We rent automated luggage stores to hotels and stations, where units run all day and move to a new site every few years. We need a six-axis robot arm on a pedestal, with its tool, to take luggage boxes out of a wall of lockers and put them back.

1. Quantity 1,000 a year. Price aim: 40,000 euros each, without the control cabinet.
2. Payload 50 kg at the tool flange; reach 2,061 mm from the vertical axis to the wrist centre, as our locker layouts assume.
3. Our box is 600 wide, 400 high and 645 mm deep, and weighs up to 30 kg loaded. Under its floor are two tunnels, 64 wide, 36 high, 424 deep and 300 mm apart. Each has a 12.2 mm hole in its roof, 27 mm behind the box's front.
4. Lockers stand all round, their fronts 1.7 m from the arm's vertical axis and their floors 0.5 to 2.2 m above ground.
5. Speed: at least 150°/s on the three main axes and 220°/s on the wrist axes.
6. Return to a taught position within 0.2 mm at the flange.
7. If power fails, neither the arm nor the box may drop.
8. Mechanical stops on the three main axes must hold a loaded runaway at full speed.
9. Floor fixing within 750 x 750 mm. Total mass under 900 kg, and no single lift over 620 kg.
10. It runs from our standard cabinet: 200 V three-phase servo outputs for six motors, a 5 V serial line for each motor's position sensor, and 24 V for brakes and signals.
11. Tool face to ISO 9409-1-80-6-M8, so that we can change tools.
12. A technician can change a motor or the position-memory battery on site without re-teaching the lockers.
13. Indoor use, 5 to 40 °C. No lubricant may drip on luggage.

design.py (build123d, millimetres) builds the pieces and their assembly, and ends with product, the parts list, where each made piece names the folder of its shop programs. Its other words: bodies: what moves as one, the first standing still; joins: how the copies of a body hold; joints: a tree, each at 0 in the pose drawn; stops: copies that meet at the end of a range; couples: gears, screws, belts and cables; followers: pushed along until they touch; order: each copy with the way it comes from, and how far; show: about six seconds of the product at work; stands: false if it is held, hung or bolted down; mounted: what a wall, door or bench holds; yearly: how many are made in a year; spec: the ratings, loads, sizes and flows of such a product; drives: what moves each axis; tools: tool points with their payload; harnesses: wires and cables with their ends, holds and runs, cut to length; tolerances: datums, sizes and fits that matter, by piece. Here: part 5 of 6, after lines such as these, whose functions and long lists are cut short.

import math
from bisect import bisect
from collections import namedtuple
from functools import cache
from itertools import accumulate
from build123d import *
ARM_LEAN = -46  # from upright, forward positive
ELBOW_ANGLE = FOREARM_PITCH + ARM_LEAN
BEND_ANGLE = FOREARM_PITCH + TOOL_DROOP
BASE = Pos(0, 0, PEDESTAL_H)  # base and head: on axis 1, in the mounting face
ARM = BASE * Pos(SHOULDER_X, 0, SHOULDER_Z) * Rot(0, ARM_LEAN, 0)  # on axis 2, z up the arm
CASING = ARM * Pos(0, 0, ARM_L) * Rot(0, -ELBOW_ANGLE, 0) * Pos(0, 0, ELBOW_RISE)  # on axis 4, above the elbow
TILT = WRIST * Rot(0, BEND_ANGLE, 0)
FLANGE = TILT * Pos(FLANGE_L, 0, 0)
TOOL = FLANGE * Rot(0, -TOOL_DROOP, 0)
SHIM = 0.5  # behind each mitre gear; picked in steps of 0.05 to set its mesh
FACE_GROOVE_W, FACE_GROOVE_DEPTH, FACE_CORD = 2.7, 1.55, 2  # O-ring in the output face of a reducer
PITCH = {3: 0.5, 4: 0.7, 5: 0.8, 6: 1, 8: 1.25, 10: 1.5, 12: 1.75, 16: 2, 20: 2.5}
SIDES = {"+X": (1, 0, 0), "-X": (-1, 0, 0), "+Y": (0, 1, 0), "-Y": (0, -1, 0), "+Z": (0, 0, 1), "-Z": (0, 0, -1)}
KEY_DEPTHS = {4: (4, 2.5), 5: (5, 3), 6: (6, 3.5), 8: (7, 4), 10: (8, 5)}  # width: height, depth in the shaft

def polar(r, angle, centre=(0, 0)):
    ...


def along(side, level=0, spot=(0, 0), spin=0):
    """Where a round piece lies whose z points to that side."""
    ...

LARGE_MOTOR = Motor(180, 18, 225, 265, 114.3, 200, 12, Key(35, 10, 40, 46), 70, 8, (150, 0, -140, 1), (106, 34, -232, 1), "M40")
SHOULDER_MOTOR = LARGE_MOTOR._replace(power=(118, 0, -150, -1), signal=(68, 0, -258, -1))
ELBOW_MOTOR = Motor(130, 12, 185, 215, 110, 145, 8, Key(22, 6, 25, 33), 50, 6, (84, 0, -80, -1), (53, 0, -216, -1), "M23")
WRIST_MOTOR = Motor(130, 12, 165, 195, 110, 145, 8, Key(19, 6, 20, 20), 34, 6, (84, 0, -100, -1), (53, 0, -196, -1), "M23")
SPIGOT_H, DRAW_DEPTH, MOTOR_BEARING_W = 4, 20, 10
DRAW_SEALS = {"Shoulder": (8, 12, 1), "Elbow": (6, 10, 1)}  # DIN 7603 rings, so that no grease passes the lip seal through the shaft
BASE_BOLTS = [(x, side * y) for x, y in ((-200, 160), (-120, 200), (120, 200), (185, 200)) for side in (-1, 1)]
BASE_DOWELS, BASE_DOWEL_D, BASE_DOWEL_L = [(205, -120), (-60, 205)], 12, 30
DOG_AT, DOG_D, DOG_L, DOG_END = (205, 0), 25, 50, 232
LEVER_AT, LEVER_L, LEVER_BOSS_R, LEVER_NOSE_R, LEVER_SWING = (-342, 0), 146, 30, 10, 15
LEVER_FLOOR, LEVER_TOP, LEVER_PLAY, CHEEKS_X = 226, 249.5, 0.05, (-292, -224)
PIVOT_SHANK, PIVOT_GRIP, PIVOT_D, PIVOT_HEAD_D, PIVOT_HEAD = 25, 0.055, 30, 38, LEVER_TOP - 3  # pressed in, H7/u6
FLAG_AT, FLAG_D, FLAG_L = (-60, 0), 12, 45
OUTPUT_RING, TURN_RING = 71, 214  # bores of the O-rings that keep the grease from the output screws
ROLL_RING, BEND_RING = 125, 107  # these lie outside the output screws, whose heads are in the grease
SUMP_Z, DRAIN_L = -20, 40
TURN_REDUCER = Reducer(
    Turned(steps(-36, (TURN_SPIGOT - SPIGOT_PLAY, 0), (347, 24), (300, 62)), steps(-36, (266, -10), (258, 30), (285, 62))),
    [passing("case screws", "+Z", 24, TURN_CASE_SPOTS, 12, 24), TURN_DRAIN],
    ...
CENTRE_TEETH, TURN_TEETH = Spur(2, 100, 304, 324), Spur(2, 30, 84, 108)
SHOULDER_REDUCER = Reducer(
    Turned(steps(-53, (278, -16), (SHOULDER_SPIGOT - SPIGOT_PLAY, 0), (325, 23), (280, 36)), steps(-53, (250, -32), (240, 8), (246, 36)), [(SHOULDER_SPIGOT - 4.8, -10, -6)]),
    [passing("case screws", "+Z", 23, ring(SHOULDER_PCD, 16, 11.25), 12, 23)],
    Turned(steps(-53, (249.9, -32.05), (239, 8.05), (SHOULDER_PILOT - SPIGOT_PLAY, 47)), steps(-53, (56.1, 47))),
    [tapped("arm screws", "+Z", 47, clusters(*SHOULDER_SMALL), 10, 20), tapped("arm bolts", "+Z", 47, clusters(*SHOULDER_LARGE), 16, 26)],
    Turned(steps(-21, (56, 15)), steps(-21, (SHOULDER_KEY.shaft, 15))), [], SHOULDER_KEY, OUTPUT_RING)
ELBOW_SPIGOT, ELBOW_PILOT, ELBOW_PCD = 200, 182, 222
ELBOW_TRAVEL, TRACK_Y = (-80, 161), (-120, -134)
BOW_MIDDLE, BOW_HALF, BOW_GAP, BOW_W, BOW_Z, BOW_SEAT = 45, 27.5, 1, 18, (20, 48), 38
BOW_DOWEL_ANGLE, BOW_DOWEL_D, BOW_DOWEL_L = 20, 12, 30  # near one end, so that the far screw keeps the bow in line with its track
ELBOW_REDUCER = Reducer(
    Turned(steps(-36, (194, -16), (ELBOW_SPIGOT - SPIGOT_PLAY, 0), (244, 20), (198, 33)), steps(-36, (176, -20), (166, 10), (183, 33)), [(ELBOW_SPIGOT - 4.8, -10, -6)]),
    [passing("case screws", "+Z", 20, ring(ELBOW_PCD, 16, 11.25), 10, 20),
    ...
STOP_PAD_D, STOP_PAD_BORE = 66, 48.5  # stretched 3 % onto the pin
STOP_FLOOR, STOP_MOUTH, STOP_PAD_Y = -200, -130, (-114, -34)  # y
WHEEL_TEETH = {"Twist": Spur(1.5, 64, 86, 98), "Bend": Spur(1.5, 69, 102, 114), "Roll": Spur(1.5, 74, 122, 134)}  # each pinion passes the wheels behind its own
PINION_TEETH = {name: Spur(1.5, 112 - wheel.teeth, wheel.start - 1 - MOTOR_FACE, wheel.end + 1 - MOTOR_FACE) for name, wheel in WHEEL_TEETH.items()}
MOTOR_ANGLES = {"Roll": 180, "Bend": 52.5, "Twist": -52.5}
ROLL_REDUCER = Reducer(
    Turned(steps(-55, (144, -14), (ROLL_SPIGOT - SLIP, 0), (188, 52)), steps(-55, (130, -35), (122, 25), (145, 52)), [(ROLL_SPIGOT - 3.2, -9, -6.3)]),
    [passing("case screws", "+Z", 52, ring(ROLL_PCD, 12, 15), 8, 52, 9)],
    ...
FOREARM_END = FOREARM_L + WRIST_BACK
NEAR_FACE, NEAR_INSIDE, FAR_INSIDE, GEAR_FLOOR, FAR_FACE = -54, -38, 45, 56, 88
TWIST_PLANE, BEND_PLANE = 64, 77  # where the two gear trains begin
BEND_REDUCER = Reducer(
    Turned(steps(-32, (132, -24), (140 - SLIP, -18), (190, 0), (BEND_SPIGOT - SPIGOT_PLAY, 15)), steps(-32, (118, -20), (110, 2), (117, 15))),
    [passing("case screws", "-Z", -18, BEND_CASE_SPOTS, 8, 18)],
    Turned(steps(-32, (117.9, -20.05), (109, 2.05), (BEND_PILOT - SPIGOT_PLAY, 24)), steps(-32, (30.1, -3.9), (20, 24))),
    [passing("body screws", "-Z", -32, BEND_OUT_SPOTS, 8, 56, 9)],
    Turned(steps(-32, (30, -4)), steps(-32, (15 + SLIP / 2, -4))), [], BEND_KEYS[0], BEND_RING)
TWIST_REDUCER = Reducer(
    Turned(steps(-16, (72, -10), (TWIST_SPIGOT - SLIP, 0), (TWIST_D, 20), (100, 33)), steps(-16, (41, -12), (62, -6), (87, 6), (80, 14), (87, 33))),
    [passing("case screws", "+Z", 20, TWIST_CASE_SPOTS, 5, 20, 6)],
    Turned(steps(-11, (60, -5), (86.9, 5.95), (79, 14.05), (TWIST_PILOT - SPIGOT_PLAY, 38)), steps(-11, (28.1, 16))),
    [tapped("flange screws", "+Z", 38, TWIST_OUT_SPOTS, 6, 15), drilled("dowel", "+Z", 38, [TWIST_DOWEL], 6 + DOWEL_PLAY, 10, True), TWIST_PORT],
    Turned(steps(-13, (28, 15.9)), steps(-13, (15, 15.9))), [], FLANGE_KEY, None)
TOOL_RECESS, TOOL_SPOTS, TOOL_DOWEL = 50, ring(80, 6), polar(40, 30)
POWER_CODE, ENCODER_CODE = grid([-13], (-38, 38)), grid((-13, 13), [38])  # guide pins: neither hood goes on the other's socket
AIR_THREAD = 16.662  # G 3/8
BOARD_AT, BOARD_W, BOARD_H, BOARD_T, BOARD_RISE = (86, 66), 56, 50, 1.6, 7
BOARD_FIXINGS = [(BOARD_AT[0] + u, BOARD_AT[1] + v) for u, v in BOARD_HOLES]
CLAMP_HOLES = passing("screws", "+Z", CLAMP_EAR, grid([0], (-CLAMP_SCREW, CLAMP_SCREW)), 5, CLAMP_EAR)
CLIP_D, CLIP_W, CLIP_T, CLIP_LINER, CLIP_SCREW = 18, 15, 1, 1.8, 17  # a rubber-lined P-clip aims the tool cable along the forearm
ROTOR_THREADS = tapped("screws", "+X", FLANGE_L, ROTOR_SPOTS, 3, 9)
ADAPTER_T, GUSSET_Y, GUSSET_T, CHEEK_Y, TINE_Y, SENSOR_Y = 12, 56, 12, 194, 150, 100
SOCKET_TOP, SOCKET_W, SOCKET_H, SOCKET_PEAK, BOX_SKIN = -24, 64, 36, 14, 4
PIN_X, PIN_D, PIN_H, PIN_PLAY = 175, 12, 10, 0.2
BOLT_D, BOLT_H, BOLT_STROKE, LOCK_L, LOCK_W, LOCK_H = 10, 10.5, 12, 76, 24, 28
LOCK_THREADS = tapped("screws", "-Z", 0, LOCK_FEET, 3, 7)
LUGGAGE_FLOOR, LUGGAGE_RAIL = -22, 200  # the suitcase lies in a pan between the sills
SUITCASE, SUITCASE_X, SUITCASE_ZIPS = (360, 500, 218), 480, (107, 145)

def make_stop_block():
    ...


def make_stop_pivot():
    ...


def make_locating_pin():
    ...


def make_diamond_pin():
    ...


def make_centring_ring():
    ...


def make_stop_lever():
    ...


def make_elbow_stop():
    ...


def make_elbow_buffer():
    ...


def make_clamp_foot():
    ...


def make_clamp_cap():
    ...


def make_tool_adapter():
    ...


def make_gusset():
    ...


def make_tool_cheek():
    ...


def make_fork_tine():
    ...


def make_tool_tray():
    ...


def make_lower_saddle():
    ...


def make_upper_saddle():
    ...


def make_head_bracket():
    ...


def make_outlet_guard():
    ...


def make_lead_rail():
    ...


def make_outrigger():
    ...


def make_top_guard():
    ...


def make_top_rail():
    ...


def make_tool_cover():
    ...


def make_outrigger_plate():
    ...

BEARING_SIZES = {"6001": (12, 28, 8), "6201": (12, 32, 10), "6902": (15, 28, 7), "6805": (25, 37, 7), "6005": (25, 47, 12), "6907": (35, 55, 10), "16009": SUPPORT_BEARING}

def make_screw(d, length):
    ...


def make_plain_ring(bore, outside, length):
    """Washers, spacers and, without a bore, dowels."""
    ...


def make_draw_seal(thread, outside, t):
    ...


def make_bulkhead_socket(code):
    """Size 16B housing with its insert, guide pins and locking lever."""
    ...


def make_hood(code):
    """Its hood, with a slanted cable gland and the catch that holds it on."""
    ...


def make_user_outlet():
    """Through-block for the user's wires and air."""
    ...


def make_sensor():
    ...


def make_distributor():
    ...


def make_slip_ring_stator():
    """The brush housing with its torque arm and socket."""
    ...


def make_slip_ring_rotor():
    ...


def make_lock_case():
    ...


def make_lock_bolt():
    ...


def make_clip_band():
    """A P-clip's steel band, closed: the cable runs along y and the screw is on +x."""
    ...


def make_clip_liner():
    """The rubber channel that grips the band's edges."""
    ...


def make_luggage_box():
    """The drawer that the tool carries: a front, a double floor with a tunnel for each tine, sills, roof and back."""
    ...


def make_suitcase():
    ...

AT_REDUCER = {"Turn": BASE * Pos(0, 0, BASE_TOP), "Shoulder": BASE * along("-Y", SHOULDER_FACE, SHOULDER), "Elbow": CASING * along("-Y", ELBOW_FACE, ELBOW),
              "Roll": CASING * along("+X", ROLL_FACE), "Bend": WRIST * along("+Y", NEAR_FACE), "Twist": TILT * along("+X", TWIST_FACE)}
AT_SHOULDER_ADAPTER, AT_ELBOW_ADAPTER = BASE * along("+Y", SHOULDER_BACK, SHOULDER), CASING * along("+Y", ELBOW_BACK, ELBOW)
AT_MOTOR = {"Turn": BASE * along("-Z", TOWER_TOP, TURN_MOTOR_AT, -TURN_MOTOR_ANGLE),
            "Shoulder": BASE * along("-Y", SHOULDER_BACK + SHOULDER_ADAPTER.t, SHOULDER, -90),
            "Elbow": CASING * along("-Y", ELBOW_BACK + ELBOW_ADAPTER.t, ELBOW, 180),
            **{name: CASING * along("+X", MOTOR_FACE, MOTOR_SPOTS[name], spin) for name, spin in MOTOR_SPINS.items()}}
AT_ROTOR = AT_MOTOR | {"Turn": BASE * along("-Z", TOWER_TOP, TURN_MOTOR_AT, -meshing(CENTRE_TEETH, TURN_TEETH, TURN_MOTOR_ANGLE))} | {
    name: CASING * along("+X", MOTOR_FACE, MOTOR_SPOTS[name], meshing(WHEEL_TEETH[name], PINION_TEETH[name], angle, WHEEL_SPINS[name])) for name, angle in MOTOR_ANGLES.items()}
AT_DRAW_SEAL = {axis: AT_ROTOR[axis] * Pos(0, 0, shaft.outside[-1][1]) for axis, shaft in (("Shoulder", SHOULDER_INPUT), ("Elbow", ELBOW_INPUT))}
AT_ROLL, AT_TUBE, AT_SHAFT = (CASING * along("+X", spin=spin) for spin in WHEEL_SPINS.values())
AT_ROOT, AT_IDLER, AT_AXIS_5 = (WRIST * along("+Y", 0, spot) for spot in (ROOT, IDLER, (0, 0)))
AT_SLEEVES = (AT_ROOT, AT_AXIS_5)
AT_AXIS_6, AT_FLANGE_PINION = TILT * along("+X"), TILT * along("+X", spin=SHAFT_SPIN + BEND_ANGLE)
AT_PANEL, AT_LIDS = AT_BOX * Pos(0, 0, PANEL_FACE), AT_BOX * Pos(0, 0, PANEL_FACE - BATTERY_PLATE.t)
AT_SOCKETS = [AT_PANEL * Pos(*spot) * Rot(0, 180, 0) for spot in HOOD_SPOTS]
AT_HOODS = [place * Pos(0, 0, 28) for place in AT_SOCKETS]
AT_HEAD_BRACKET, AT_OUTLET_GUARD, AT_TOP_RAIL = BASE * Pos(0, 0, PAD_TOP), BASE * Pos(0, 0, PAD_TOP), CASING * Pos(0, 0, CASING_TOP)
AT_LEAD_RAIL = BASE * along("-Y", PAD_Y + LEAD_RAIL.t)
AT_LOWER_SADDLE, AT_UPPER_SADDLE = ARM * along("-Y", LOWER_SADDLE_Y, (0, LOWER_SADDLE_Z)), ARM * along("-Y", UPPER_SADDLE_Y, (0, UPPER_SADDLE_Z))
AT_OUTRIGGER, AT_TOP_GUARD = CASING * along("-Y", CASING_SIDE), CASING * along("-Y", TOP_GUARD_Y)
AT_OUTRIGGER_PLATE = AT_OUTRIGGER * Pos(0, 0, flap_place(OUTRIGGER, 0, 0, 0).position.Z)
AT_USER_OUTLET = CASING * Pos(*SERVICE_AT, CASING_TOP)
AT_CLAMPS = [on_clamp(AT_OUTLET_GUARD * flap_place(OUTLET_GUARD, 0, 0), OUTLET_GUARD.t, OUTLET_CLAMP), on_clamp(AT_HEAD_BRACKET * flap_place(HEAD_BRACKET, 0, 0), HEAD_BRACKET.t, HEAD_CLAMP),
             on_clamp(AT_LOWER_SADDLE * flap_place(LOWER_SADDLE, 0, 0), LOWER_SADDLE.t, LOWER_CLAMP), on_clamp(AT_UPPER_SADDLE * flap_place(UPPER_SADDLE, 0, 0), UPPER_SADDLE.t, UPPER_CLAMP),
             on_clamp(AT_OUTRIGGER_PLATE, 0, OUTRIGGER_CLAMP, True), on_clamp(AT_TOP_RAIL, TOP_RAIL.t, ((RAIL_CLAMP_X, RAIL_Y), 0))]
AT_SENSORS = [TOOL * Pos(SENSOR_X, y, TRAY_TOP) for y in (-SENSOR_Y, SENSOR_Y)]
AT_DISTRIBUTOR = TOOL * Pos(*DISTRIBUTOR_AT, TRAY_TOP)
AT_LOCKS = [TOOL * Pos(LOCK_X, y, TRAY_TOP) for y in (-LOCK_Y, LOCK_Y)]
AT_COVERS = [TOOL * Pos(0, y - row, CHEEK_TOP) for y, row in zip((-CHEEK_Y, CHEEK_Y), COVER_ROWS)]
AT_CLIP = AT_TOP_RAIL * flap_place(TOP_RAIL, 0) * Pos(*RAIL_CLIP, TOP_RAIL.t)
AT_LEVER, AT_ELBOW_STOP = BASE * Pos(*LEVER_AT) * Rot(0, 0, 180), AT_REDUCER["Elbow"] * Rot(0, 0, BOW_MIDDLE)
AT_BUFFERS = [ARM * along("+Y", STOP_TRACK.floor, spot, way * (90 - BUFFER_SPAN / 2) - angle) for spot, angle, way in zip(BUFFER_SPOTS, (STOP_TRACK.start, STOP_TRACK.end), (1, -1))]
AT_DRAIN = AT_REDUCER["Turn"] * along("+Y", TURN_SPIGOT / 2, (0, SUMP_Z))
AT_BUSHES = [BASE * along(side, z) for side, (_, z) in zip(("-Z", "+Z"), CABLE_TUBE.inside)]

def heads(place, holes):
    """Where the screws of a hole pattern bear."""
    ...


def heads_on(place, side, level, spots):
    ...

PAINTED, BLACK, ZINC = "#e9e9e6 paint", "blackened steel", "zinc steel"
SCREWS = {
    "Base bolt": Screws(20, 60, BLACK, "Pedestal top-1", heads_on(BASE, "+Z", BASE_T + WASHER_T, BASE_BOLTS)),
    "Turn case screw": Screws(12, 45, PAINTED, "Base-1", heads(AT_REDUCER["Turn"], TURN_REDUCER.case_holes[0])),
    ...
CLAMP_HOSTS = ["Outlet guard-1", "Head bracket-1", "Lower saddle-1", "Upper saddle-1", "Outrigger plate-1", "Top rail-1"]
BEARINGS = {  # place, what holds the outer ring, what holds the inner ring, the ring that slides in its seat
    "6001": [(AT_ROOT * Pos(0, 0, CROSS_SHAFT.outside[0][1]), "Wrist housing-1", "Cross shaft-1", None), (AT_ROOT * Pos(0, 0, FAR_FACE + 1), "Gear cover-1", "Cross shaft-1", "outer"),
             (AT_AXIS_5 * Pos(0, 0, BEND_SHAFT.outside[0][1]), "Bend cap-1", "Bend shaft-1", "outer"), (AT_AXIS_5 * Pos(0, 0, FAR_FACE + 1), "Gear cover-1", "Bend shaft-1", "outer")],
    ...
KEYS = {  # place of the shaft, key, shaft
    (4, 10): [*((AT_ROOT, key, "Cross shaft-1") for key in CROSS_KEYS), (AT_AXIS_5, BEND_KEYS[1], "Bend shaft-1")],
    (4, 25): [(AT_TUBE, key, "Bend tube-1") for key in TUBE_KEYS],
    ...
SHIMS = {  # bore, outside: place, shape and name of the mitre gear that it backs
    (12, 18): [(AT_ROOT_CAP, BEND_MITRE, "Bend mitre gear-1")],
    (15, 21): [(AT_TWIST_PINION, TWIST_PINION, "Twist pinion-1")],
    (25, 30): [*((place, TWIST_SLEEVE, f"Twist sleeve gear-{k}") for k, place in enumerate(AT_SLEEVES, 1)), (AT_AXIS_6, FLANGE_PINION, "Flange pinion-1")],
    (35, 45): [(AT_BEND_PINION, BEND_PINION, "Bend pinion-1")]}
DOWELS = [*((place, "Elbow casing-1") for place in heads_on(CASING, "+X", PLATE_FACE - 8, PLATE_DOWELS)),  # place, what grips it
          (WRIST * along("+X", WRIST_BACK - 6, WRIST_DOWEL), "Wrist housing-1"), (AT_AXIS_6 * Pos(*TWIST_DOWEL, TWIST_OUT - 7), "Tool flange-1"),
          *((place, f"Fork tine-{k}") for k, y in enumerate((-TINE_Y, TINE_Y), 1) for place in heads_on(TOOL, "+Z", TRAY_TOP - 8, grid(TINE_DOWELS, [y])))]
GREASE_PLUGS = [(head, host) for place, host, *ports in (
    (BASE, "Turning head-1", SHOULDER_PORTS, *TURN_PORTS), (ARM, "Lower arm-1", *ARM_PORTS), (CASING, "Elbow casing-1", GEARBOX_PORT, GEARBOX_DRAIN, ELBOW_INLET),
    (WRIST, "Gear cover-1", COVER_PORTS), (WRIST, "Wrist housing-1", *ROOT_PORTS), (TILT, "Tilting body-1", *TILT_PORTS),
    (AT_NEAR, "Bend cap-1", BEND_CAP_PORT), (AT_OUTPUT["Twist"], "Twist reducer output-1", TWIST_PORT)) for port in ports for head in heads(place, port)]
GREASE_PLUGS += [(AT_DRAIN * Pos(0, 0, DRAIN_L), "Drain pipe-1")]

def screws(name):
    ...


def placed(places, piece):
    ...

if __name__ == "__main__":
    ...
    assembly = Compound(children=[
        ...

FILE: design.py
        BASE * make_stop_block(),  # Stop block-1
        AT_LEVER * make_stop_lever(),  # Stop lever-1
        AT_LEVER * make_stop_pivot(),  # Stop pivot-1
        AT_LEVER * Pos(*FLAG_AT, LEVER_TOP - 12) * make_plain_ring(0, FLAG_D, FLAG_L),  # Flag pin-1
        BASE * Pos(*DOG_AT, DOG_END) * make_plain_ring(0, DOG_D, DOG_L),  # Stop dog-1
        AT_ELBOW_STOP * make_elbow_stop(),  # Elbow stop-1
        AT_ELBOW_STOP * Pos(*polar(ELBOW_PCD / 2, BOW_DOWEL_ANGLE), BOW_Z[0] - BOW_DOWEL_L / 2) * make_plain_ring(0, BOW_DOWEL_D, BOW_DOWEL_L),  # Elbow stop dowel-1
        *placed(AT_BUFFERS, make_elbow_buffer()),  # Elbow buffer
        *placed(heads_on(AT_PANEL, "+Z", 0, BOARD_FIXINGS), make_plain_ring(3.2, 6, BOARD_RISE)),  # Board spacer
        AT_SOCKETS[0] * make_bulkhead_socket(POWER_CODE),  # Bulkhead socket-1
        AT_SOCKETS[1] * make_bulkhead_socket(ENCODER_CODE),  # Encoder socket-1
        AT_HOODS[0] * make_hood(POWER_CODE),  # Hood-1
        AT_HOODS[1] * make_hood(ENCODER_CODE),  # Encoder hood-1
        *placed(heads_on(BASE, "+Z", -BASE_DOWEL_L / 2, BASE_DOWELS), make_plain_ring(0, BASE_DOWEL_D, BASE_DOWEL_L)),  # Base dowel
        *placed([place for place, _ in DOWELS], make_plain_ring(0, 6, 16)),  # Dowel
        FLANGE * along("+X", -8, TOOL_DOWEL) * make_plain_ring(0, 8, 20),  # Tool dowel-1
        AT_DRAW_SEAL["Shoulder"] * make_draw_seal(*DRAW_SEALS["Shoulder"]),  # Shoulder sealing ring-1
        AT_DRAW_SEAL["Elbow"] * make_draw_seal(*DRAW_SEALS["Elbow"]),  # Elbow sealing ring-1
        AT_HEAD_BRACKET * make_head_bracket(),  # Head bracket-1
        AT_OUTLET_GUARD * make_outlet_guard(),  # Outlet guard-1
        AT_LEAD_RAIL * make_lead_rail(),  # Lead rail-1
        AT_LOWER_SADDLE * make_lower_saddle(),  # Lower saddle-1
        AT_UPPER_SADDLE * make_upper_saddle(),  # Upper saddle-1
        AT_OUTRIGGER * make_outrigger(),  # Outrigger-1
        AT_OUTRIGGER_PLATE * make_outrigger_plate(),  # Outrigger plate-1
        AT_TOP_GUARD * make_top_guard(),  # Top guard-1
        AT_TOP_RAIL * make_top_rail(),  # Top rail-1
        AT_USER_OUTLET * make_user_outlet(),  # User outlet-1
        *placed(AT_CLAMPS, make_clamp_foot()),  # Clamp foot
        *placed(AT_CLAMPS, make_clamp_cap()),  # Clamp cap
        *placed([head for place in AT_CLAMPS for head in heads(place, CLAMP_HOLES)], make_screw(5, 40)),  # Clamp screw
        FLANGE * make_tool_adapter(),  # Tool adapter-1
        FLANGE * along("+X") * make_centring_ring(),  # Centring ring-1
        TOOL * make_tool_tray(),  # Tool tray-1
        *placed([TOOL * Pos(0, y, 0) for y in (-GUSSET_Y, GUSSET_Y)], make_gusset()),  # Gusset
        *placed([TOOL * Pos(0, y, 0) for y in (-CHEEK_Y, CHEEK_Y)], make_tool_cheek()),  # Tool cheek
        *placed([TOOL * Pos(0, y, 0) for y in (-TINE_Y, TINE_Y)], make_fork_tine()),  # Fork tine
        TOOL * Pos(PIN_X, -TINE_Y, SOCKET_TOP) * make_locating_pin(),  # Locating pin-1
        TOOL * Pos(PIN_X, TINE_Y, SOCKET_TOP) * make_diamond_pin(),  # Diamond pin-1
        *placed(AT_LOCKS, make_lock_case()),  # Lock case
        *placed(AT_LOCKS, make_lock_bolt()),  # Lock bolt
        *placed(AT_COVERS, make_tool_cover()),  # Tool cover
        AT_CLIP * make_clip_band(),  # Clip band-1
        AT_CLIP * make_clip_liner(),  # Clip liner-1
        TILT * make_slip_ring_stator(),  # Slip ring stator-1
        TILT * make_slip_ring_rotor(),  # Slip ring rotor-1
        *placed(AT_SENSORS, make_sensor()),  # Sensor
        AT_DISTRIBUTOR * make_distributor(),  # Distributor-1
        TOOL * make_luggage_box(),  # Luggage box-1
        TOOL * Pos(SUITCASE_X, 0, LUGGAGE_FLOOR) * make_suitcase(),  # Suitcase-1
        *screws("Base bolt"),  # Base bolt
        *screws("Turn case screw"),  # Turn case screw
        *screws("Head screw"),  # Head screw
        *screws("Centre gear screw"),  # Centre gear screw
        *screws("Cable tube screw"),  # Cable tube screw
        *screws("Turn motor screw"),  # Turn motor screw
        *screws("Turn draw screw"),  # Turn draw screw
        *screws("Shoulder case screw"),  # Shoulder case screw
        *screws("Shoulder adapter screw"),  # Shoulder adapter screw
        *screws("Shoulder motor screw"),  # Shoulder motor screw
        *screws("Shoulder draw screw"),  # Shoulder draw screw
        *screws("Shoulder hub screw"),  # Shoulder hub screw
        *screws("Shoulder hub bolt"),  # Shoulder hub bolt
        *screws("Elbow hub screw"),  # Elbow hub screw
        *screws("Elbow hub bolt"),  # Elbow hub bolt
        *screws("Elbow case screw"),  # Elbow case screw
        *screws("Elbow stop screw"),  # Elbow stop screw
        *screws("Buffer screw"),  # Buffer screw
        *screws("Stop pin screw"),  # Stop pin screw
        *screws("Glide screw"),  # Glide screw
        *screws("Elbow adapter screw"),  # Elbow adapter screw
        *screws("Elbow motor screw"),  # Elbow motor screw
        *screws("Elbow draw screw"),  # Elbow draw screw
        *screws("Motor plate screw"),  # Motor plate screw
        *screws("Roll case screw"),  # Roll case screw
        *screws("Forearm screw"),  # Forearm screw
        *screws("Roll wheel screw"),  # Roll wheel screw
        *screws("Wrist screw"),  # Wrist screw
        *screws("Root cap screw"),  # Root cap screw
        *screws("Trunnion screw"),  # Trunnion screw
        *screws("Gear cover screw"),  # Gear cover screw
        *screws("Tilting body screw"),  # Tilting body screw
        *screws("Round cover screw"),  # Round cover screw
        *screws("Bend cap screw"),  # Bend cap screw
        *screws("Twist case screw"),  # Twist case screw
        *screws("Tool flange screw"),  # Tool flange screw
        *screws("Tool screw"),  # Tool screw
        *screws("Gusset screw"),  # Gusset screw
        *screws("Tray screw"),  # Tray screw
        *screws("Tine screw"),  # Tine screw
        *screws("Sensor screw"),  # Sensor screw
        *screws("Lock screw"),  # Lock screw
        *screws("Cover top screw"),  # Cover top screw
        *screws("Cover back screw"),  # Cover back screw
        *screws("Rail clip screw"),  # Rail clip screw
        *screws("Torque arm screw"),  # Torque arm screw
        *screws("Slip ring screw"),  # Slip ring screw
        *screws("Box screw"),  # Box screw
        *screws("Earth screw"),  # Earth screw
        *screws("Foot screw"),  # Foot screw
        *screws("Panel screw"),  # Panel screw
        *screws("Bulkhead screw"),  # Bulkhead screw
        *screws("User socket screw"),  # User socket screw
        *screws("Lid screw"),  # Lid screw
        *screws("Board screw"),  # Board screw
        *screws("Battery screw"),  # Battery screw
        *screws("Stop block screw"),  # Stop block screw
        *screws("Deck screw"),  # Deck screw
        *screws("Head bracket screw"),  # Head bracket screw
        *screws("Lead rail screw"),  # Lead rail screw
        *screws("Saddle screw"),  # Saddle screw
        *screws("Outrigger screw"),  # Outrigger screw
        *screws("Outrigger web screw"),  # Outrigger web screw
        *screws("Outrigger plate screw"),  # Outrigger plate screw
        *screws("Top guard screw"),  # Top guard screw
        *screws("Guard roof screw"),  # Guard roof screw
        *screws("Top rail screw"),  # Top rail screw
        *screws("User outlet screw"),  # User outlet screw
        *screws("Roll motor screw"),  # Roll motor screw
        *screws("Bend motor screw"),  # Bend motor screw
        *screws("Twist motor screw"),  # Twist motor screw
        *screws("Roll draw screw"),  # Roll draw screw
        *screws("Bend draw screw"),  # Bend draw screw
        *screws("Twist draw screw"),  # Twist draw screw
    ])

# ---------------------------------------------------------------- the product: pieces

STEEL, GEAR_STEEL, CAST_ALUMINIUM = "mild steel S235", "case-hardening steel 16MnCr5", "aluminium A356"
ALUMINIUM, SHEET_ALUMINIUM = "aluminium 6061-T6", "aluminium 5052-H32"
MADE = {
    ("cast iron", PAINTED): ["Base"],
    ("ductile iron", PAINTED): ["Turning head", "Lower arm", "Elbow casing", "Stop block"],
    (CAST_ALUMINIUM, PAINTED): ["Forearm", "Wrist housing", "Tilting body", "Gear cover", "Round cover"],
    (ALUMINIUM, PAINTED): ["Motor plate", "Bend cap", "Root cap"],
    (ALUMINIUM, "aluminium"): ["Clamp foot", "Clamp cap", "Tool adapter", "Gusset", "Tool cheek", "Tool tray", "Fork tine", "Shoulder adapter", "Elbow adapter"],
    (SHEET_ALUMINIUM, "aluminium"): ["Tool cover", "Elbow buffer"],
    ("PP", "white plastic"): ["Glide floor", "Glide wall"],
    # After hardening the seats are ground; the flanks go out to be lapped with their mates
    (GEAR_STEEL, "ground steel"): ["Centre gear", "Turn pinion", "Roll motor pinion", "Bend motor pinion", "Twist motor pinion", "Roll wheel", "Bend wheel", "Twist wheel", "Bend pinion", "Twist pinion",
                                   "Bend mitre gear", "Twist sleeve gear", "Flange pinion", "Twist gear", "Bend gear", "Idler gear", "Shoulder input shaft", "Elbow input shaft"],
    ("steel C45", "steel"): ["Bend tube", "Twist shaft", "Cross shaft", "Bend shaft", "Idler pin", "Idler spacer", "Pinion spacer", "Trunnion", "Bearing retainer"],
    ("steel C45", ZINC): ["Stop lever", "Stop pivot"],
    ("steel C45", BLACK): ["Tool flange", "Cable tube", "Centring ring", "Elbow stop", "Locating pin", "Diamond pin"],
    (STEEL, PAINTED): ["Pedestal foot", "Pedestal shell", "Pedestal top", "Box wrap", "Box floor", "Box wall", "Box frame", "Cable tongue"],
    (STEEL, BLACK): ["Stop pin"],
    (STEEL, "#77766a paint"): ["Connector panel", "Blank plate", "Battery plate"],
    (STEEL, "#33342c paint"): ["Outlet guard"],
    (STEEL, "#17181a paint"): ["Head bracket", "Lead rail", "Lower saddle", "Upper saddle", "Outrigger", "Outrigger plate", "Top guard", "Top rail"]}
REDUCERS = {  # unit, ratio, kind, rated N m, grams of case, output and input
    "Turn": (TURN_REDUCER, 35, "hollow cycloidal", 1960, (17000, 35000, 3500)), "Shoulder": (SHOULDER_REDUCER, 162, "cycloidal", 3700, (15000, 29000, 500)),
    "Elbow": (ELBOW_REDUCER, 161, "cycloidal", 1250, (6500, 11500, 280)), "Roll": (ROLL_REDUCER, 45, "hollow cycloidal", 300, (6000, 7000, 1600)),
    "Bend": (BEND_REDUCER, 51, "cycloidal", 330, (3400, 3600, 110)), "Twist": (TWIST_REDUCER, 41, "cycloidal", 170, (1500, 1800, 95))}
TILTING_MOMENTS = {"Turn": 8820, "Shoulder": 7050, "Elbow": 2940, "Roll": 1400, "Bend": 1660, "Twist": 780}  # N m that the main bearings must be rated for; twice that in an emergency stop
MOTORS = {"Turn": (LARGE_MOTOR, 3.7, 22000), "Shoulder": (SHOULDER_MOTOR, 3.7, 22000), "Elbow": (ELBOW_MOTOR, 1.3, 9500), "Wrist": (WRIST_MOTOR, 0.9, 7500)}  # kW, grams
MOTOR_SHARES = {"stator": 0.56, "rotor": 0.22, "brake": 0.17, "encoder": 0.03, "bearing": 0.01}
BEARING_SHARES = {"outer ring": 0.002, "ball row": 0.0012, "inner ring": 0.0013}


def thread(male, d, pitch, start, end):
    return {"male": male, "d": d, "pitch": pitch, "from": list(start), "to": list(end)}


def threads_of(patterns):
    return [thread(False, h.thread, h.pitch, spot, Vector(spot) - Vector(h.out) * h.thread_depth) for h in patterns if h.thread for spot in h.spots]


def bought(name, finish, grams, material="steel", **more):
    return {"bought": name, "finish": finish, "grams": grams, "material": material, **more}


pieces = {name: {"folder": name.lower().replace(" ", "_"), "material": material, "finish": finish} for (material, finish), names in MADE.items() for name in names}
pieces["Battery board"] = {"folder": "battery_board", "material": "FR4", "finish": "green paint"}
pieces |= {name: {"bought": f"ISO4762 M{s.d}x{s.length}", "finish": s.finish} for name, s in SCREWS.items()}
pieces |= {f"Key {w}x{l}": bought(f"round-ended feather key {w} x {KEY_DEPTHS[w][0]} x {l}, C45", "steel", round(w * w * l * 0.007, 1)) for w, l in KEYS}
pieces |= {f"Shim {d}x{outside}": bought(f"shim ring {d} x {outside} x {SHIM}, from a set in steps of 0.05", "steel", round((outside ** 2 - d ** 2) * SHIM * 0.006, 1), "spring steel") for d, outside in SHIMS}
for size, (bore, outside, width) in BEARING_SIZES.items():
    for part, share in BEARING_SHARES.items():
        pieces[f"Bearing {size} {part}"] = bought(f"ball bearing {size} C3, open, {bore} x {outside} x {width}", "steel", round(share * (outside ** 2 - bore ** 2) * width), "bearing steel")
for axis, (unit, ratio, kind, torque, grams) in REDUCERS.items():
    for part, holes, weight, finish in zip(("case", "output", "input"), (unit.case_holes, unit.output_holes, unit.input_holes), grams, (PAINTED, "steel", "steel")):
        pieces[f"{axis} reducer {part}"] = bought(f"{kind} reducer {ratio} to 1, {torque} N m, with seals and main bearings for {TILTING_MOMENTS[axis]} N m", finish, weight, threads=threads_of(holes))
for axis, (unit, kilowatts, grams) in MOTORS.items():
    for part, share in MOTOR_SHARES.items():
        pieces[f"{axis} motor {part}"] = bought(f"AC servo motor 200 V {kilowatts} kW, 5000 rpm at most, with oil seal, 24 V brake and absolute encoder, {axis.lower()} type", "steel" if part == "rotor" else "#131416 paint", round(grams * share))
    pieces[f"{axis} motor rotor"]["threads"] = [thread(False, unit.draw, PITCH[unit.draw], (0, 0, unit.shaft_l), (0, 0, unit.shaft_l - DRAW_DEPTH))]
POWER_PLUG = "heavy-duty connector 16B, modular: 8 x 40 A, 8 x 16 A and 20 x 10 A crimp contacts and earth, 500 V, bulkhead housing and hood, coded by guide pins"
ENCODER_PLUG = "heavy-duty connector 16B, 72 gold crimp contacts, 10 A, screened bulkhead housing and hood, coded by guide pins"
LOCK = "solenoid bolt 24 V 12 W, sprung shut, 10 mm bolt, 12 mm stroke, 1500 N in shear, with position switch and lead"
P_CLIP = f"P-clip {CLIP_D} mm, band {CLIP_W} wide, rubber-lined steel, M6"
SLIP_RING = "thin-section through-bore slip ring, bore 100, 8 ways of 2 A at 24 V, gold contacts, with torque arm, M23 socket and rotor lead"
AIR_UNION = "bulkhead union G3/8 to 10 mm hose, with nut"
pieces |= {
    "Clamp screw": {"bought": "ISO4762 M5x40", "finish": ZINC},
    "Base washer": {"bought": "ISO7089 M20", "finish": "brass"},  # steel, plated yellow
    "Dowel": {"bought": "ISO2338 6x16"},
    "Tool dowel": {"bought": "ISO2338 8x20"},
    "Base dowel": {"bought": f"ISO2338 {BASE_DOWEL_D}x{BASE_DOWEL_L}"},
    "Flag pin": bought(f"hardened dowel pin {FLAG_D} m6 x {FLAG_L}, steel, ISO 8734", "ground steel", 40, "hardened steel, 60 HRC"),
    "Stop dog": bought(f"hardened dowel pin {DOG_D} m6 x {DOG_L}, steel", "ground steel", 190, "hardened steel, 60 HRC"),
    **{f"{axis} sealing ring": bought(f"flat sealing ring DIN 7603 {d} x {outside} x {t}, copper, for M{d}", "copper", 0.5, "copper") for axis, (d, outside, t) in DRAW_SEALS.items()},
    "Circlip": bought("shaft circlip DIN 471 25 x 1.2, groove 23.9 x 1.3", BLACK, 2, "spring steel", flexible=True),
    "Shaft circlip": bought("shaft circlip DIN 471 15 x 1, groove 14.3 x 1.1", BLACK, 0.7, "spring steel", flexible=True),
    "Shoulder lip seal": bought("rotary shaft seal 50 x 72 x 12, type A, fkm", "black rubber", 40, "rubber"),
    "Elbow lip seal": bought("rotary shaft seal 42 x 60 x 12, type A, fkm", "black rubber", 28, "rubber"),
    "Forearm lip seal": bought("rotary shaft seal 25 x 47 x 7, type A, nbr", "black rubber", 18, "rubber"),
    "Pinion lip seal": bought("rotary shaft seal 35 x 47 x 7, type A, nbr", "black rubber", 12, "rubber"),
    "Twist shaft lip seal": bought("rotary shaft seal 15 x 24 x 7, type A, nbr", "black rubber", 4, "rubber"),
    "Bend tube O-ring": bought("O-ring 18 x 1.5, NBR", "black rubber", 0.2, "rubber"),
    "Wrist lip seal": bought("rotary shaft seal 45 x 75 x 7, type A, nbr", "black rubber", 35, "rubber"),
    "Turn O-ring": bought(f"O-ring {TURN_RING} x {FACE_CORD}, NBR", "black rubber", 3, "rubber"),
    "Output O-ring": bought(f"O-ring {OUTPUT_RING} x {FACE_CORD}, NBR", "black rubber", 1, "rubber"),
    "Roll output O-ring": bought(f"O-ring {ROLL_RING} x {FACE_CORD}, NBR", "black rubber", 1.6, "rubber"),
    "Bend output O-ring": bought(f"O-ring {BEND_RING} x {FACE_CORD}, NBR", "black rubber", 1.4, "rubber"),
    "Tube O-ring": bought("O-ring 71 x 2, NBR", "black rubber", 1, "rubber"),
    "Shoulder O-ring": bought("O-ring 275 x 3, NBR", "black rubber", 8, "rubber"),
    "Elbow O-ring": bought("O-ring 195 x 3, NBR", "black rubber", 5, "rubber"),
    "Roll O-ring": bought("O-ring 145 x 2, NBR", "black rubber", 2, "rubber"),
    "Grease plug": bought("taper screw plug DIN906 M10x1, steel, hexagon socket 5", ZINC, 4, threads=[thread(True, 10, 1, (0, 0, 0), (0, 0, -8))]),
    "Stop pad": bought(f"polyurethane tube {STOP_PAD_D} x {STOP_PAD_BORE}, 90 Shore A, cut to {STOP_PAD_Y[1] - STOP_PAD_Y[0]}", "black rubber", 140, "rubber"),
    "Elbow stop dowel": bought(f"hardened dowel pin {BOW_DOWEL_D} m6 x {BOW_DOWEL_L}, steel, ISO 8734", "ground steel", 26, "hardened steel, 60 HRC"),
    "Drain pipe": bought(f"grease extension M10x1 x {DRAIN_L}, steel, 13 across flats", ZINC, 32,
                         threads=[thread(True, 10, 1, (0, 0, 0), (0, 0, -8)), thread(False, 10, 1, (0, 0, DRAIN_L), (0, 0, DRAIN_L - 11))]),
    "Cable bush": bought("cable protection bush, nylon, for a 65 mm bore", "black plastic", 28, "nylon"),
    "Clip band": bought(P_CLIP, ZINC, 12.4),
    "Clip liner": bought(P_CLIP, "black rubber", 2.5, "rubber", flexible=True),
    "Slip ring stator": bought(SLIP_RING, "#8d8a62 paint", 260, "aluminium"),
    "Slip ring rotor": bought(SLIP_RING, "aluminium", 190, "aluminium", threads=threads_of([ROTOR_THREADS])),
    "Bulkhead socket": bought(POWER_PLUG, "#2c2e30 paint", 260, "aluminium"),
    "Hood": bought(POWER_PLUG, "aluminium", 420, "aluminium"),
    "Encoder socket": bought(ENCODER_PLUG, "#2c2e30 paint", 260, "aluminium"),
    "Encoder hood": bought(ENCODER_PLUG, "aluminium", 420, "aluminium"),
    "User socket": bought("circular flanged socket, 24 contacts, with cap", "#1c1d1b paint", 60, "aluminium"),
    "Air inlet": bought(AIR_UNION, "brass", 90, "brass", threads=[thread(True, 20, 1.5, (0, 0, 0), (0, 0, -22)), thread(False, AIR_THREAD, 1.337, (0, 0, 22), (0, 0, 10))]),
    "Air inlet nut": bought("lock nut M20 x 1.5, brass", "brass", 9, "brass", threads=[thread(False, 20, 1.5, (0, 0, 0), (0, 0, 6))]),
    "Battery pack": bought("lithium battery pack 3.6 V 2.7 Ah, primary, fused, with holder and lead", "#5a3d8c plastic", 35, "plastic"),
    "Board spacer": bought("spacer sleeve 6 x 3.2 x 7", "aluminium", 0.4, "aluminium"),
    "User outlet": bought("feed-through block, 24 contacts and one air line", "aluminium", 190, "aluminium"),
    "Sensor": bought("photoelectric proximity sensor 24 V, PNP, range 30 mm, block type with lead", "black plastic", 25, "plastic"),
    "Distributor": bought("sensor and actuator distributor 24 V, four M8 ports, M12 trunk socket", "black plastic", 220, "plastic"),
    "Lock case": bought(LOCK, BLACK, 230, threads=threads_of([LOCK_THREADS])),
    "Lock bolt": bought(LOCK, "steel", 40),
    "Luggage box": bought("luggage drawer 600 x 400 x 645", "#e4e2de paint", 14000, "aluminium", prop=True),
    "Suitcase": bought("cabin suitcase", "#d21f26 plastic", 12000, "plastic", prop=True)}

# ---------------------------------------------------------------- bodies, joins and joints


def copies(name, count=None):
    return [f"{name}-{k + 1}" for k in range(count or len(SCREWS[name].places))]


def first(*names):
    return [f"{name}-1" for name in names]


def motor_parts(axis, *parts):
    kind, number = ("Wrist", list(MOTOR_ANGLES).index(axis) + 1) if axis in MOTOR_ANGLES else (axis, 1)
    return [f"{kind} motor {part}-{k}" for part in parts or ("stator", "brake", "encoder", "bearing") for k in ((2 * number - 1, 2 * number) if part == "bearing" else [number])]


def where(place, *spot):
    return [round(v, 4) for v in (place * Pos(*spot or (0, 0, 0))).position]


def way(place, side="+Z"):
    return [round(v, 7) for v in (place * Pos(*SIDES.get(side, side))).position - place.position]


BOLTS = ("near bolt", "far bolt")
bodies = {
    "base": first("Base"),
    "head": first("Turning head", "Turn reducer output", "Cable tube", "Shoulder reducer case", "Shoulder O-ring", "Shoulder adapter", "Shoulder lip seal", "Head bracket", "Outlet guard", "Lead rail")
    + first("Stop dog", "Turn O-ring") + copies("Tube O-ring", 2) + copies("Cable bush", 2) + motor_parts("Turn") + motor_parts("Shoulder"),
    "lower arm": first("Lower arm", "Shoulder reducer output", "Elbow reducer output", "Lower saddle", "Upper saddle", "Stop pin", "Stop pad") + copies("Output O-ring", 2) + copies("Elbow buffer", 2),
    "casing": first("Elbow casing", "Motor plate", "Elbow reducer case", "Elbow O-ring", "Elbow adapter", "Elbow lip seal", "Roll reducer case", "Roll O-ring", "Outrigger", "Outrigger plate", "Top guard", "Top rail", "User outlet")
    + first("Elbow stop", "Elbow stop dowel", "Clip band", "Clip liner") + [part for axis in ("Elbow", *MOTOR_ANGLES) for part in motor_parts(axis)],
    "forearm": first("Forearm", "Roll reducer output", "Forearm lip seal", "Pinion lip seal", "Wrist housing", "Gear cover", "Round cover", "Bend cap", "Root cap", "Bend reducer case", "Idler pin", "Idler spacer")
    + ["Bearing retainer-1", "Roll output O-ring-1"] + copies("Trunnion", 2),
    "wrist": first("Tilting body", "Bend reducer output", "Twist reducer case", "Wrist lip seal", "Bend output O-ring", "Slip ring stator"),
    "flange": first("Tool flange", "Twist reducer output", "Tool adapter", "Tool dowel", "Centring ring", "Tool tray", "Locating pin", "Diamond pin", "Slip ring rotor", "Distributor", "Luggage box", "Suitcase")
    + [copy for name in ("Gusset", "Tool cheek", "Tool cover", "Fork tine", "Lock case", "Sensor") for copy in copies(name, 2)],
    **{name: [f"Lock bolt-{k}"] for k, name in enumerate(BOLTS, 1)},
    "stop lever": first("Stop lever", "Flag pin"),
    "centre gear": first("Centre gear", "Turn reducer input"),
    "turn rotor": first("Turn motor rotor", "Turn pinion"),
    "shoulder rotor": first("Shoulder motor rotor", "Shoulder input shaft", "Shoulder sealing ring", "Shoulder reducer input"),
    "elbow rotor": first("Elbow motor rotor", "Elbow input shaft", "Elbow sealing ring", "Elbow reducer input"),
    **{f"{axis.lower()} rotor": motor_parts(axis, "rotor") + first(f"{axis} motor pinion") for axis in MOTOR_ANGLES},
    "roll wheel": first("Roll wheel", "Roll reducer input"),
    "bend tube": first("Bend tube", "Bend wheel", "Bend pinion", "Twist shaft lip seal", "Bend tube O-ring"),
    "cross shaft": first("Cross shaft", "Bend mitre gear", "Bend gear"),
    "bend idler": ["Idler gear-2"],
    "bend shaft": first("Bend shaft", "Bend reducer input") + ["Bend gear-2"],
    "twist shaft": first("Twist shaft", "Twist wheel", "Twist pinion") + copies("Shaft circlip", 2),
    "root sleeve": first("Twist sleeve gear", "Twist gear", "Circlip"),
    "twist idler": first("Idler gear"),
    "axis sleeve": ["Twist sleeve gear-2", "Twist gear-2", "Circlip-2"],
    "flange pinion": first("Flange pinion", "Pinion spacer", "Twist reducer input")}

seated = {f"Bearing {size} {race} ring-{k}": host for size, uses in BEARINGS.items() for k, use in enumerate(uses, 1) for race, host in zip(("outer", "inner"), use[1:])}
sliding = [f"Bearing {size} {use[3]} ring-{k}" for size, uses in BEARINGS.items() for k, use in enumerate(uses, 1) if use[3]]
fitted = seated | {copy.replace("outer ring", "ball row"): host for copy, host in seated.items()} | {copy: s.into for name, s in SCREWS.items() for copy in copies(name)}
fitted |= {f"Key {w}x{l}-{k}": use[2] for (w, l), uses in KEYS.items() for k, use in enumerate(uses, 1)}
fitted |= {f"Shim {d}x{outside}-{k}": use[2] for (d, outside), uses in SHIMS.items() for k, use in enumerate(uses, 1)}
fitted |= {f"Dowel-{k}": host for k, (_, host) in enumerate(DOWELS, 1)}
fitted |= {f"Grease plug-{k}": host for k, (_, host) in enumerate(GREASE_PLUGS, 1)}
fitted |= {copy: host for k, host in enumerate(CLAMP_HOSTS, 1) for copy in (f"Clamp foot-{k}", f"Clamp cap-{k}", f"Clamp screw-{2 * k - 1}", f"Clamp screw-{2 * k}")}

# The wrist is a differential: a shaft that passes through axis 4 or 5 turns by the sum of its own drive and of that axis.
SHARES = {"axis sleeve with bend": "Bearing 6805 ball row-5", "twist idler with bend": "Bearing 6201 ball row-1", "root sleeve with bend": "Bearing 6805 ball row-3",
          "twist shaft with bend": "Bearing 6902 ball row-1", "twist rotor with bend": motor_parts("Twist", "bearing")[0],
          "twist rotor with roll": motor_parts("Twist", "bearing")[1], "bend rotor with roll": motor_parts("Bend", "bearing")[0]}
bodies = {name: [copy for copy in members + [copy for copy, host in fitted.items() if host in members] if copy not in SHARES.values()] for name, members in bodies.items()}
bodies |= {name: [copy] for name, copy in SHARES.items()}

joins = [
    *([ring_copy, host, "press"] for ring_copy, host in seated.items() if ring_copy not in sliding),
    *([*first(a, b), "press"] for a, b in (
        ("Shoulder lip seal", "Shoulder adapter"), ("Elbow lip seal", "Elbow adapter"), ("Forearm lip seal", "Forearm"), ("Wrist lip seal", "Tilting body"), ("Bend pinion", "Bend tube"),
        ("Bend mitre gear", "Cross shaft"), ("Bend gear", "Cross shaft"), ("Idler pin", "Wrist housing"), ("Elbow stop dowel", "Elbow stop"), ("Tool dowel", "Tool adapter"),
        ("Pinion lip seal", "Forearm"), ("Twist shaft lip seal", "Bend pinion"), ("Stop dog", "Turning head"), ("Stop pivot", "Stop block"), ("Flag pin", "Stop lever"), ("Stop pad", "Stop pin"))),
    ["Bend gear-2", "Bend shaft-1", "press"], *([f"Dowel-{k}", host, "press"] for k, (_, host) in enumerate(DOWELS, 1)),
    *([f"{name}-{k}", host, "press"] for k in (1, 2) for name, host in (("Base dowel", "Pedestal top-1"), ("Cable bush", "Cable tube-1"))),
    *([trunnion, "Wrist housing-1", "press"] for trunnion in copies("Trunnion", 2)),
    ["Locating pin-1", "Fork tine-1", "press"], ["Diamond pin-1", "Fork tine-2", "press"],
    *([shell, plate, "weld"] for shell in copies("Pedestal shell", 2) for plate in first("Pedestal foot", "Pedestal top")),  # MAG fillet welds
    [*copies("Pedestal shell", 2), "weld"],
    *(["Box wrap-1", plate, "weld"] for plate in first("Box floor", "Box wall", "Box frame")),  # TIG, ground flush
    ["Cable tongue-1", "Box wall-1", "weld"],
    ["Glide wall-1", "Glide floor-1", "weld"],  # hot gas, from the outside, with the wall on its drum
    *(["Luggage box-1", tine, "rests"] for tine in copies("Fork tine", 2)), ["Suitcase-1", "Luggage box-1", "rests"]]


def hinge(name, on, moves, place, side="+Z", limits=None, now=0):
    joint = {"name": name, "type": "hinge", "on": on, "moves": moves, "at": where(place), "axis": way(place, side)}
    return joint | ({"range": [limit - now for limit in limits]} if limits else {})


def spindle(name, on, place, level=0, side="+Z"):
    chain = [on, *(share for share in SHARES if share.startswith(f"{name} with")), name]
    return [hinge(moves, holder, moves, place * Pos(0, 0, level), side) for holder, moves in zip(chain, chain[1:])]


joints = [
    hinge("turn", "base", "head", AT_REDUCER["Turn"], "+Z", (-180, 180)),
    hinge("shoulder", "head", "lower arm", AT_REDUCER["Shoulder"], "-Z", (-90, 135), ARM_LEAN),
    hinge("elbow", "lower arm", "casing", AT_REDUCER["Elbow"], "+Z", ELBOW_TRAVEL, ELBOW_ANGLE),
    hinge("roll", "casing", "forearm", AT_REDUCER["Roll"], "+Z", (-360, 360)),
    hinge("bend", "forearm", "wrist", AT_AXIS_5, "+Z", (-125, 125), BEND_ANGLE),
    hinge("twist", "wrist", "flange", AT_REDUCER["Twist"], "+Z", (-360, 360)),
    hinge("stop lever", "base", "stop lever", AT_LEVER * Pos(0, 0, PIVOT_HEAD), "+Z", (-LEVER_SWING, LEVER_SWING)),
    *(hinge(name, "flange", name, place * Pos(0, 0, BOLT_H), "+X", (-BOLT_STROKE, 0)) | {"type": "slide"} for name, place in zip(BOLTS, AT_LOCKS)),
    *spindle("centre gear", "head", AT_REDUCER["Turn"], 30), *spindle("turn rotor", "head", AT_MOTOR["Turn"], side="-Z"),
    *spindle("shoulder rotor", "head", AT_MOTOR["Shoulder"], side="-Z"), *spindle("elbow rotor", "casing", AT_MOTOR["Elbow"]),
    *(joint for axis in MOTOR_ANGLES for joint in spindle(f"{axis.lower()} rotor", "casing", AT_MOTOR[axis])),
    *spindle("roll wheel", "casing", AT_REDUCER["Roll"]),
    *spindle("bend tube", "forearm", AT_TUBE, FOREARM_END), *spindle("cross shaft", "forearm", AT_ROOT),
    *spindle("bend idler", "forearm", AT_IDLER, BEND_PLANE + 5), *spindle("bend shaft", "forearm", AT_AXIS_5),
    *spindle("twist shaft", "forearm", AT_SHAFT, FOREARM_END), *spindle("root sleeve", "forearm", AT_ROOT, FAR_INSIDE),
    *spindle("twist idler", "forearm", AT_IDLER, TWIST_PLANE + 5), *spindle("axis sleeve", "forearm", AT_AXIS_5, FAR_INSIDE),
    *spindle("flange pinion", "wrist", AT_AXIS_6, 80)]
followers = [{"joint": "stop lever", "between": first("Stop lever", "Stop dog"), "pushed": True}]
stops = [*({"joint": "stop lever", "at": end, "between": first("Stop lever", "Stop block")} for end in (-LEVER_SWING, LEVER_SWING)),
         *({"joint": name, "at": end, "between": [f"Lock bolt-{k}", f"Lock case-{k}"]} for k, name in enumerate(BOLTS, 1) for end in (-BOLT_STROKE, 0))]


def reducing(follows, axis, sign=1):
    return {"follows": follows, "drive": axis.lower(), "ratio": sign * REDUCERS[axis][1], "between": first(f"{axis} reducer input", f"{axis} reducer output"), "unit": True}


def geared(follows, drive, ratio, *gears):
    return {"follows": follows, "drive": drive, "ratio": ratio, "between": list(gears)}


couples = [
    reducing("centre gear", "Turn"), geared("turn rotor", "centre gear", -CENTRE_TEETH.teeth / TURN_TEETH.teeth, "Turn pinion-1", "Centre gear-1"),
    reducing("shoulder rotor", "Shoulder"), reducing("elbow rotor", "Elbow", -1), reducing("roll wheel", "Roll"),
    reducing("bend shaft", "Bend"), geared("bend idler", "bend shaft", -1, "Idler gear-2", "Bend gear-2"), geared("cross shaft", "bend idler", -1, "Bend gear-1", "Idler gear-2"),
    geared("bend tube", "cross shaft", -1, "Bend pinion-1", "Bend mitre gear-1"),
    reducing("flange pinion", "Twist"), geared("axis sleeve", "flange pinion", -1, "Twist sleeve gear-2", "Flange pinion-1"),
    geared("axis sleeve with bend", "bend", 1, "Twist sleeve gear-2", "Flange pinion-1"),
    *(geared(follows + share, drive + share, ratio, *gears) for share in ("", " with bend") for follows, drive, ratio, *gears in (
        ("twist idler", "axis sleeve", -1, "Idler gear-1", "Twist gear-2"), ("root sleeve", "twist idler", -1, "Twist gear-1", "Idler gear-1"),
        ("twist shaft", "root sleeve", 1, "Twist pinion-1", "Twist sleeve gear-1"))),
    *(geared(f"{axis.lower()} rotor{share}", shaft, -WHEEL_TEETH[axis].teeth / PINION_TEETH[axis].teeth, f"{axis} motor pinion-1", f"{axis} wheel-1") for axis, share, shaft in (
        ("Roll", "", "roll wheel"), ("Bend", "", "bend tube"), ("Bend", " with roll", "roll"),
        ("Twist", "", "twist shaft"), ("Twist", " with bend", "twist shaft with bend"), ("Twist", " with roll", "roll")))]

# Rated and peak N m: the motor's torque (23.5, 8.3 and 5.4 N m rated) by ratio and efficiency (0.85 a reducer, 0.96 a gear pair), or the reducer's rating where that is less
drives = [{"joint": axis.lower(), "by": motor_parts(axis, "stator", "rotor"), "rated": rated, "peak": peak, "speed": speed, "brake": True, **more} for axis, rated, peak, speed, more in (
    ("Turn", 1900, 4900, 180, {}), ("Shoulder", 3200, 8000, 178, {}), ("Elbow", 1130, 2800, 178, {}),
    ("Roll", 300, 750, 250, {}), ("Bend", 310, 780, 250, {"with": "roll"}), ("Twist", 170, 420, 360, {"with": "bend"}))]  # the twist motor turns with roll too
drives += [{"joint": name, "by": [f"Lock case-{k}", f"Lock bolt-{k}"], "rated": 8, "peak": 15, "speed": 200} for k, name in enumerate(BOLTS, 1)]

# ---------------------------------------------------------------- order of assembly


def put(what, place=None, side="+Z", travel=60):
    names = [what] if isinstance(what, str) else what
    step = {"put": [name if name[0] == "@" or name.rpartition("-")[2].isdigit() else f"{name}-1" for name in names]}
    return step | ({"from": way(place, side), "travel": travel} if place else {})


def group(name, *members):
    return {"group": name, "steps": list(members)}


def built(name, place, side, travel, *members):
    """A group that is built aside and then put in."""
    return group(name, *members), put(f"@{name}", place, side, travel)


def screw_in(*names, beyond=2):
    return [put(copies(name), SCREWS[name].places[0], "+Z", SCREWS[name].length + beyond) for name in names]


def bearing(size, number, place, side="+Z", travel=40):
    """Pressed by a flat sleeve that bears on both rings."""
    return put([f"Bearing {size} {part}-{number}" for part in BEARING_SHARES], place, side, travel)


def reducer_parts(axis):
    return [f"{axis} reducer {part}" for part in ("case", "output", "input")]


def sealed_reducer(axis):
    return [*built(f"{axis} reducer", AT_REDUCER[axis], "+Z", 160, put(reducer_parts(axis)), put(f"{axis} O-ring", AT_REDUCER[axis], "-Z", 120)), *screw_in(f"{axis} case screw")]


def motor_with(axis, gear, *more):
    seal = [put(f"{axis} sealing ring", AT_MOTOR[axis], "+Z", 20)] if axis in DRAW_SEALS else []
    return [*built(f"{axis} motor", AT_MOTOR[axis], "-Z", 320, put(motor_parts(axis, *MOTOR_SHARES)), put(gear, AT_MOTOR[axis], "+Z", 80), *seal, *screw_in(f"{axis} draw screw"), *more), *screw_in(f"{axis} motor screw")]


def arm_drive(axis, place, key):
    return [*sealed_reducer(axis), put(f"{axis} adapter", place), *screw_in(f"{axis} adapter screw", beyond=320), put(f"{axis} lip seal", place),
            *motor_with(axis, f"{axis} input shaft", put(key, AT_ROTOR[axis], "+X", 20))]


def sleeve_in_trunnion(k):
    place = AT_SLEEVES[k - 1]
    return built(f"trunnion {k}", place, "+Z", 110, put(f"Trunnion-{k}"),
                 *built(f"sleeve {k}", place, "-Z", 70, put(f"Twist sleeve gear-{k}"), put(f"Shim 25x30-{k}", place), bearing("6805", 2 * k + 1, place, travel=60)),
                 bearing("6805", 2 * k + 2, place), put(f"Key 5x12-{k}", place, "+X", 40))


def plugs(host):
    return [put(f"Grease plug-{k}", place, "+Z", 12) for k, (place, into) in enumerate(GREASE_PLUGS, 1) if into == f"{host}-1"]


def tine(k, pin):
    dowels = [f"Dowel-{n}" for n, (_, host) in enumerate(DOWELS, 1) if host == f"Fork tine-{k}"]
    return built(f"tine {k}", TOOL, "+Z", 60, put(f"Fork tine-{k}"), put(dowels, TOOL, "-Z", 20), put(pin, TOOL))


def clamp(k):
    """Clamps 2 and 5 face the robot, so their screws are brought round the bracket."""
    place, pair = AT_CLAMPS[k - 1], [f"Clamp screw-{2 * k - 1}", f"Clamp screw-{2 * k}"]
    round_about = {"path": [way(place, (0, 0, 42)), way(place, (-90, 0, 0)), [0, -300, 0]]}
    return [put(f"Clamp cap-{k}", place, travel=30), put(pair) | round_about if k in (2, 5) else put(pair, place, travel=42)]


order = [
    put("Pedestal foot"), put("Pedestal shell-1", BASE), put("Pedestal shell-2", BASE), put("Pedestal top", BASE), put(copies("Base dowel", 2), BASE),
    *built("turntable", BASE, "+Z", 100,
           put("Base"), *built("stop", BASE, "+Z", 60, put("Stop block"), put("Stop lever", BASE), put("Stop pivot", BASE), put("Flag pin", BASE)), *screw_in("Stop block screw"),
           put(reducer_parts("Turn"), BASE), *screw_in("Turn case screw"), put("Centre gear", BASE), *screw_in("Centre gear screw"),
           put("Turn O-ring", BASE, travel=100), *built("head", BASE, "+Z", 100, put("Turning head"), put("Stop dog", BASE, "-Z")), *screw_in("Head screw"),
           *built("cable tube", BASE, "-Z", 380, put("Cable tube"), put("Tube O-ring-1", BASE, travel=220), put("Tube O-ring-2", BASE),
                  *(put(f"Cable bush-{k}", place) for k, place in enumerate(AT_BUSHES, 1))), *screw_in("Cable tube screw"),
           *built("glide tray", BASE, "-Z", 120, put("Glide floor"), put("Glide wall", BASE)), *screw_in("Glide screw")),
    put(copies("Base washer", len(BASE_BOLTS)), BASE, travel=20), *screw_in("Base bolt"),
    put("Drain pipe", AT_DRAIN), *plugs("Drain pipe"), *plugs("Turning head"), *screw_in("Deck screw"), *arm_drive("Shoulder", AT_SHOULDER_ADAPTER, "Key 8x28"), *motor_with("Turn", "Turn pinion"),
    put("Outlet guard") | {"path": [[0, 0, 8], [0, -300, 0]]}, put("Head bracket", BASE), *screw_in("Head bracket screw"), put("Lead rail", BASE, "+Y"), *screw_in("Lead rail screw"),
    put("Output O-ring-1", ARM, "-Y"),
    *built("lower arm", ARM, "-Y", 300,
           put("Lower arm"), *built("stop pin", ARM, "+Y", 100, put("Stop pin"), put("Stop pad", ARM, "-Y", 180)), *screw_in("Stop pin screw"),
           put(copies("Elbow buffer", 2), ARM, "+Y"), *screw_in("Buffer screw")),
    *screw_in("Shoulder hub bolt", "Shoulder hub screw"),
    *built("upper arm", CASING, "+Y", 300,
           put("Elbow casing"), *sealed_reducer("Roll"),
           put("Roll output O-ring", CASING, "+X"),
           *built("forearm", CASING, "+X", 240, put("Forearm"), put("Pinion lip seal", CASING, "+X"),
                  *built("drive shafts", CASING, "+X", 800,
                         put("Bend pinion"), put("Shim 35x45", AT_TUBE, "-Z"), put("Bearing retainer", AT_TUBE, "-Z"), bearing("6907", 2, AT_TUBE, "-Z", 50),
                         put("Twist shaft lip seal", AT_TUBE), put("Bend tube O-ring", AT_TUBE, "-Z"),  # a fitting sleeve takes the shaft's key seat through the lip
                         *built("bend tube", AT_TUBE, "-Z", 50, put("Bend tube"), put("Key 4x25-2", AT_TUBE, "+X", 20)),
                         *built("twist shaft", AT_TUBE, "+Z", 820, put("Twist shaft"), put("Shaft circlip-1", AT_SHAFT), bearing("6902", 1, AT_SHAFT),
                                put("Shim 15x21", AT_SHAFT), put("Key 5x20", AT_SHAFT, "+X", 20)),
                         put("Twist pinion", AT_SHAFT), put("Shaft circlip-2", AT_SHAFT)),
                  put("Forearm lip seal", CASING, "-X", 240), put("Key 4x25-1", AT_TUBE, "+X", 20), put("Key 5x25-1", AT_SHAFT, "+X", 20)),  # the seal goes on before these keys
           *screw_in("Forearm screw"), put("Roll wheel", CASING, "-X", 280), *screw_in("Roll wheel screw"),
           *built("bend wheel", CASING, "-X", 280, put("Bend wheel"), bearing("6907", 1, AT_TUBE)),
           *built("twist wheel", CASING, "-X", 280, put("Twist wheel"), bearing("6805", 1, AT_TUBE, "-Z"), bearing("6805", 2, AT_TUBE)), put(copies("Dowel", 2), CASING, "-X", 20),
           put("Motor plate", CASING, "-X", 230), *screw_in("Motor plate screw"),
           *arm_drive("Elbow", AT_ELBOW_ADAPTER, "Key 6x20"), put("Output O-ring-2", AT_REDUCER["Elbow"]),
           *built("elbow stop", AT_ELBOW_STOP, "+Z", 60, put("Elbow stop"), put("Elbow stop dowel", AT_ELBOW_STOP, "-Z", 20)), *screw_in("Elbow stop screw"),
           *(step for axis in MOTOR_ANGLES for step in motor_with(axis, f"{axis} motor pinion")), *plugs("Elbow casing")),
    *screw_in("Elbow hub bolt", "Elbow hub screw"), *plugs("Lower arm"),
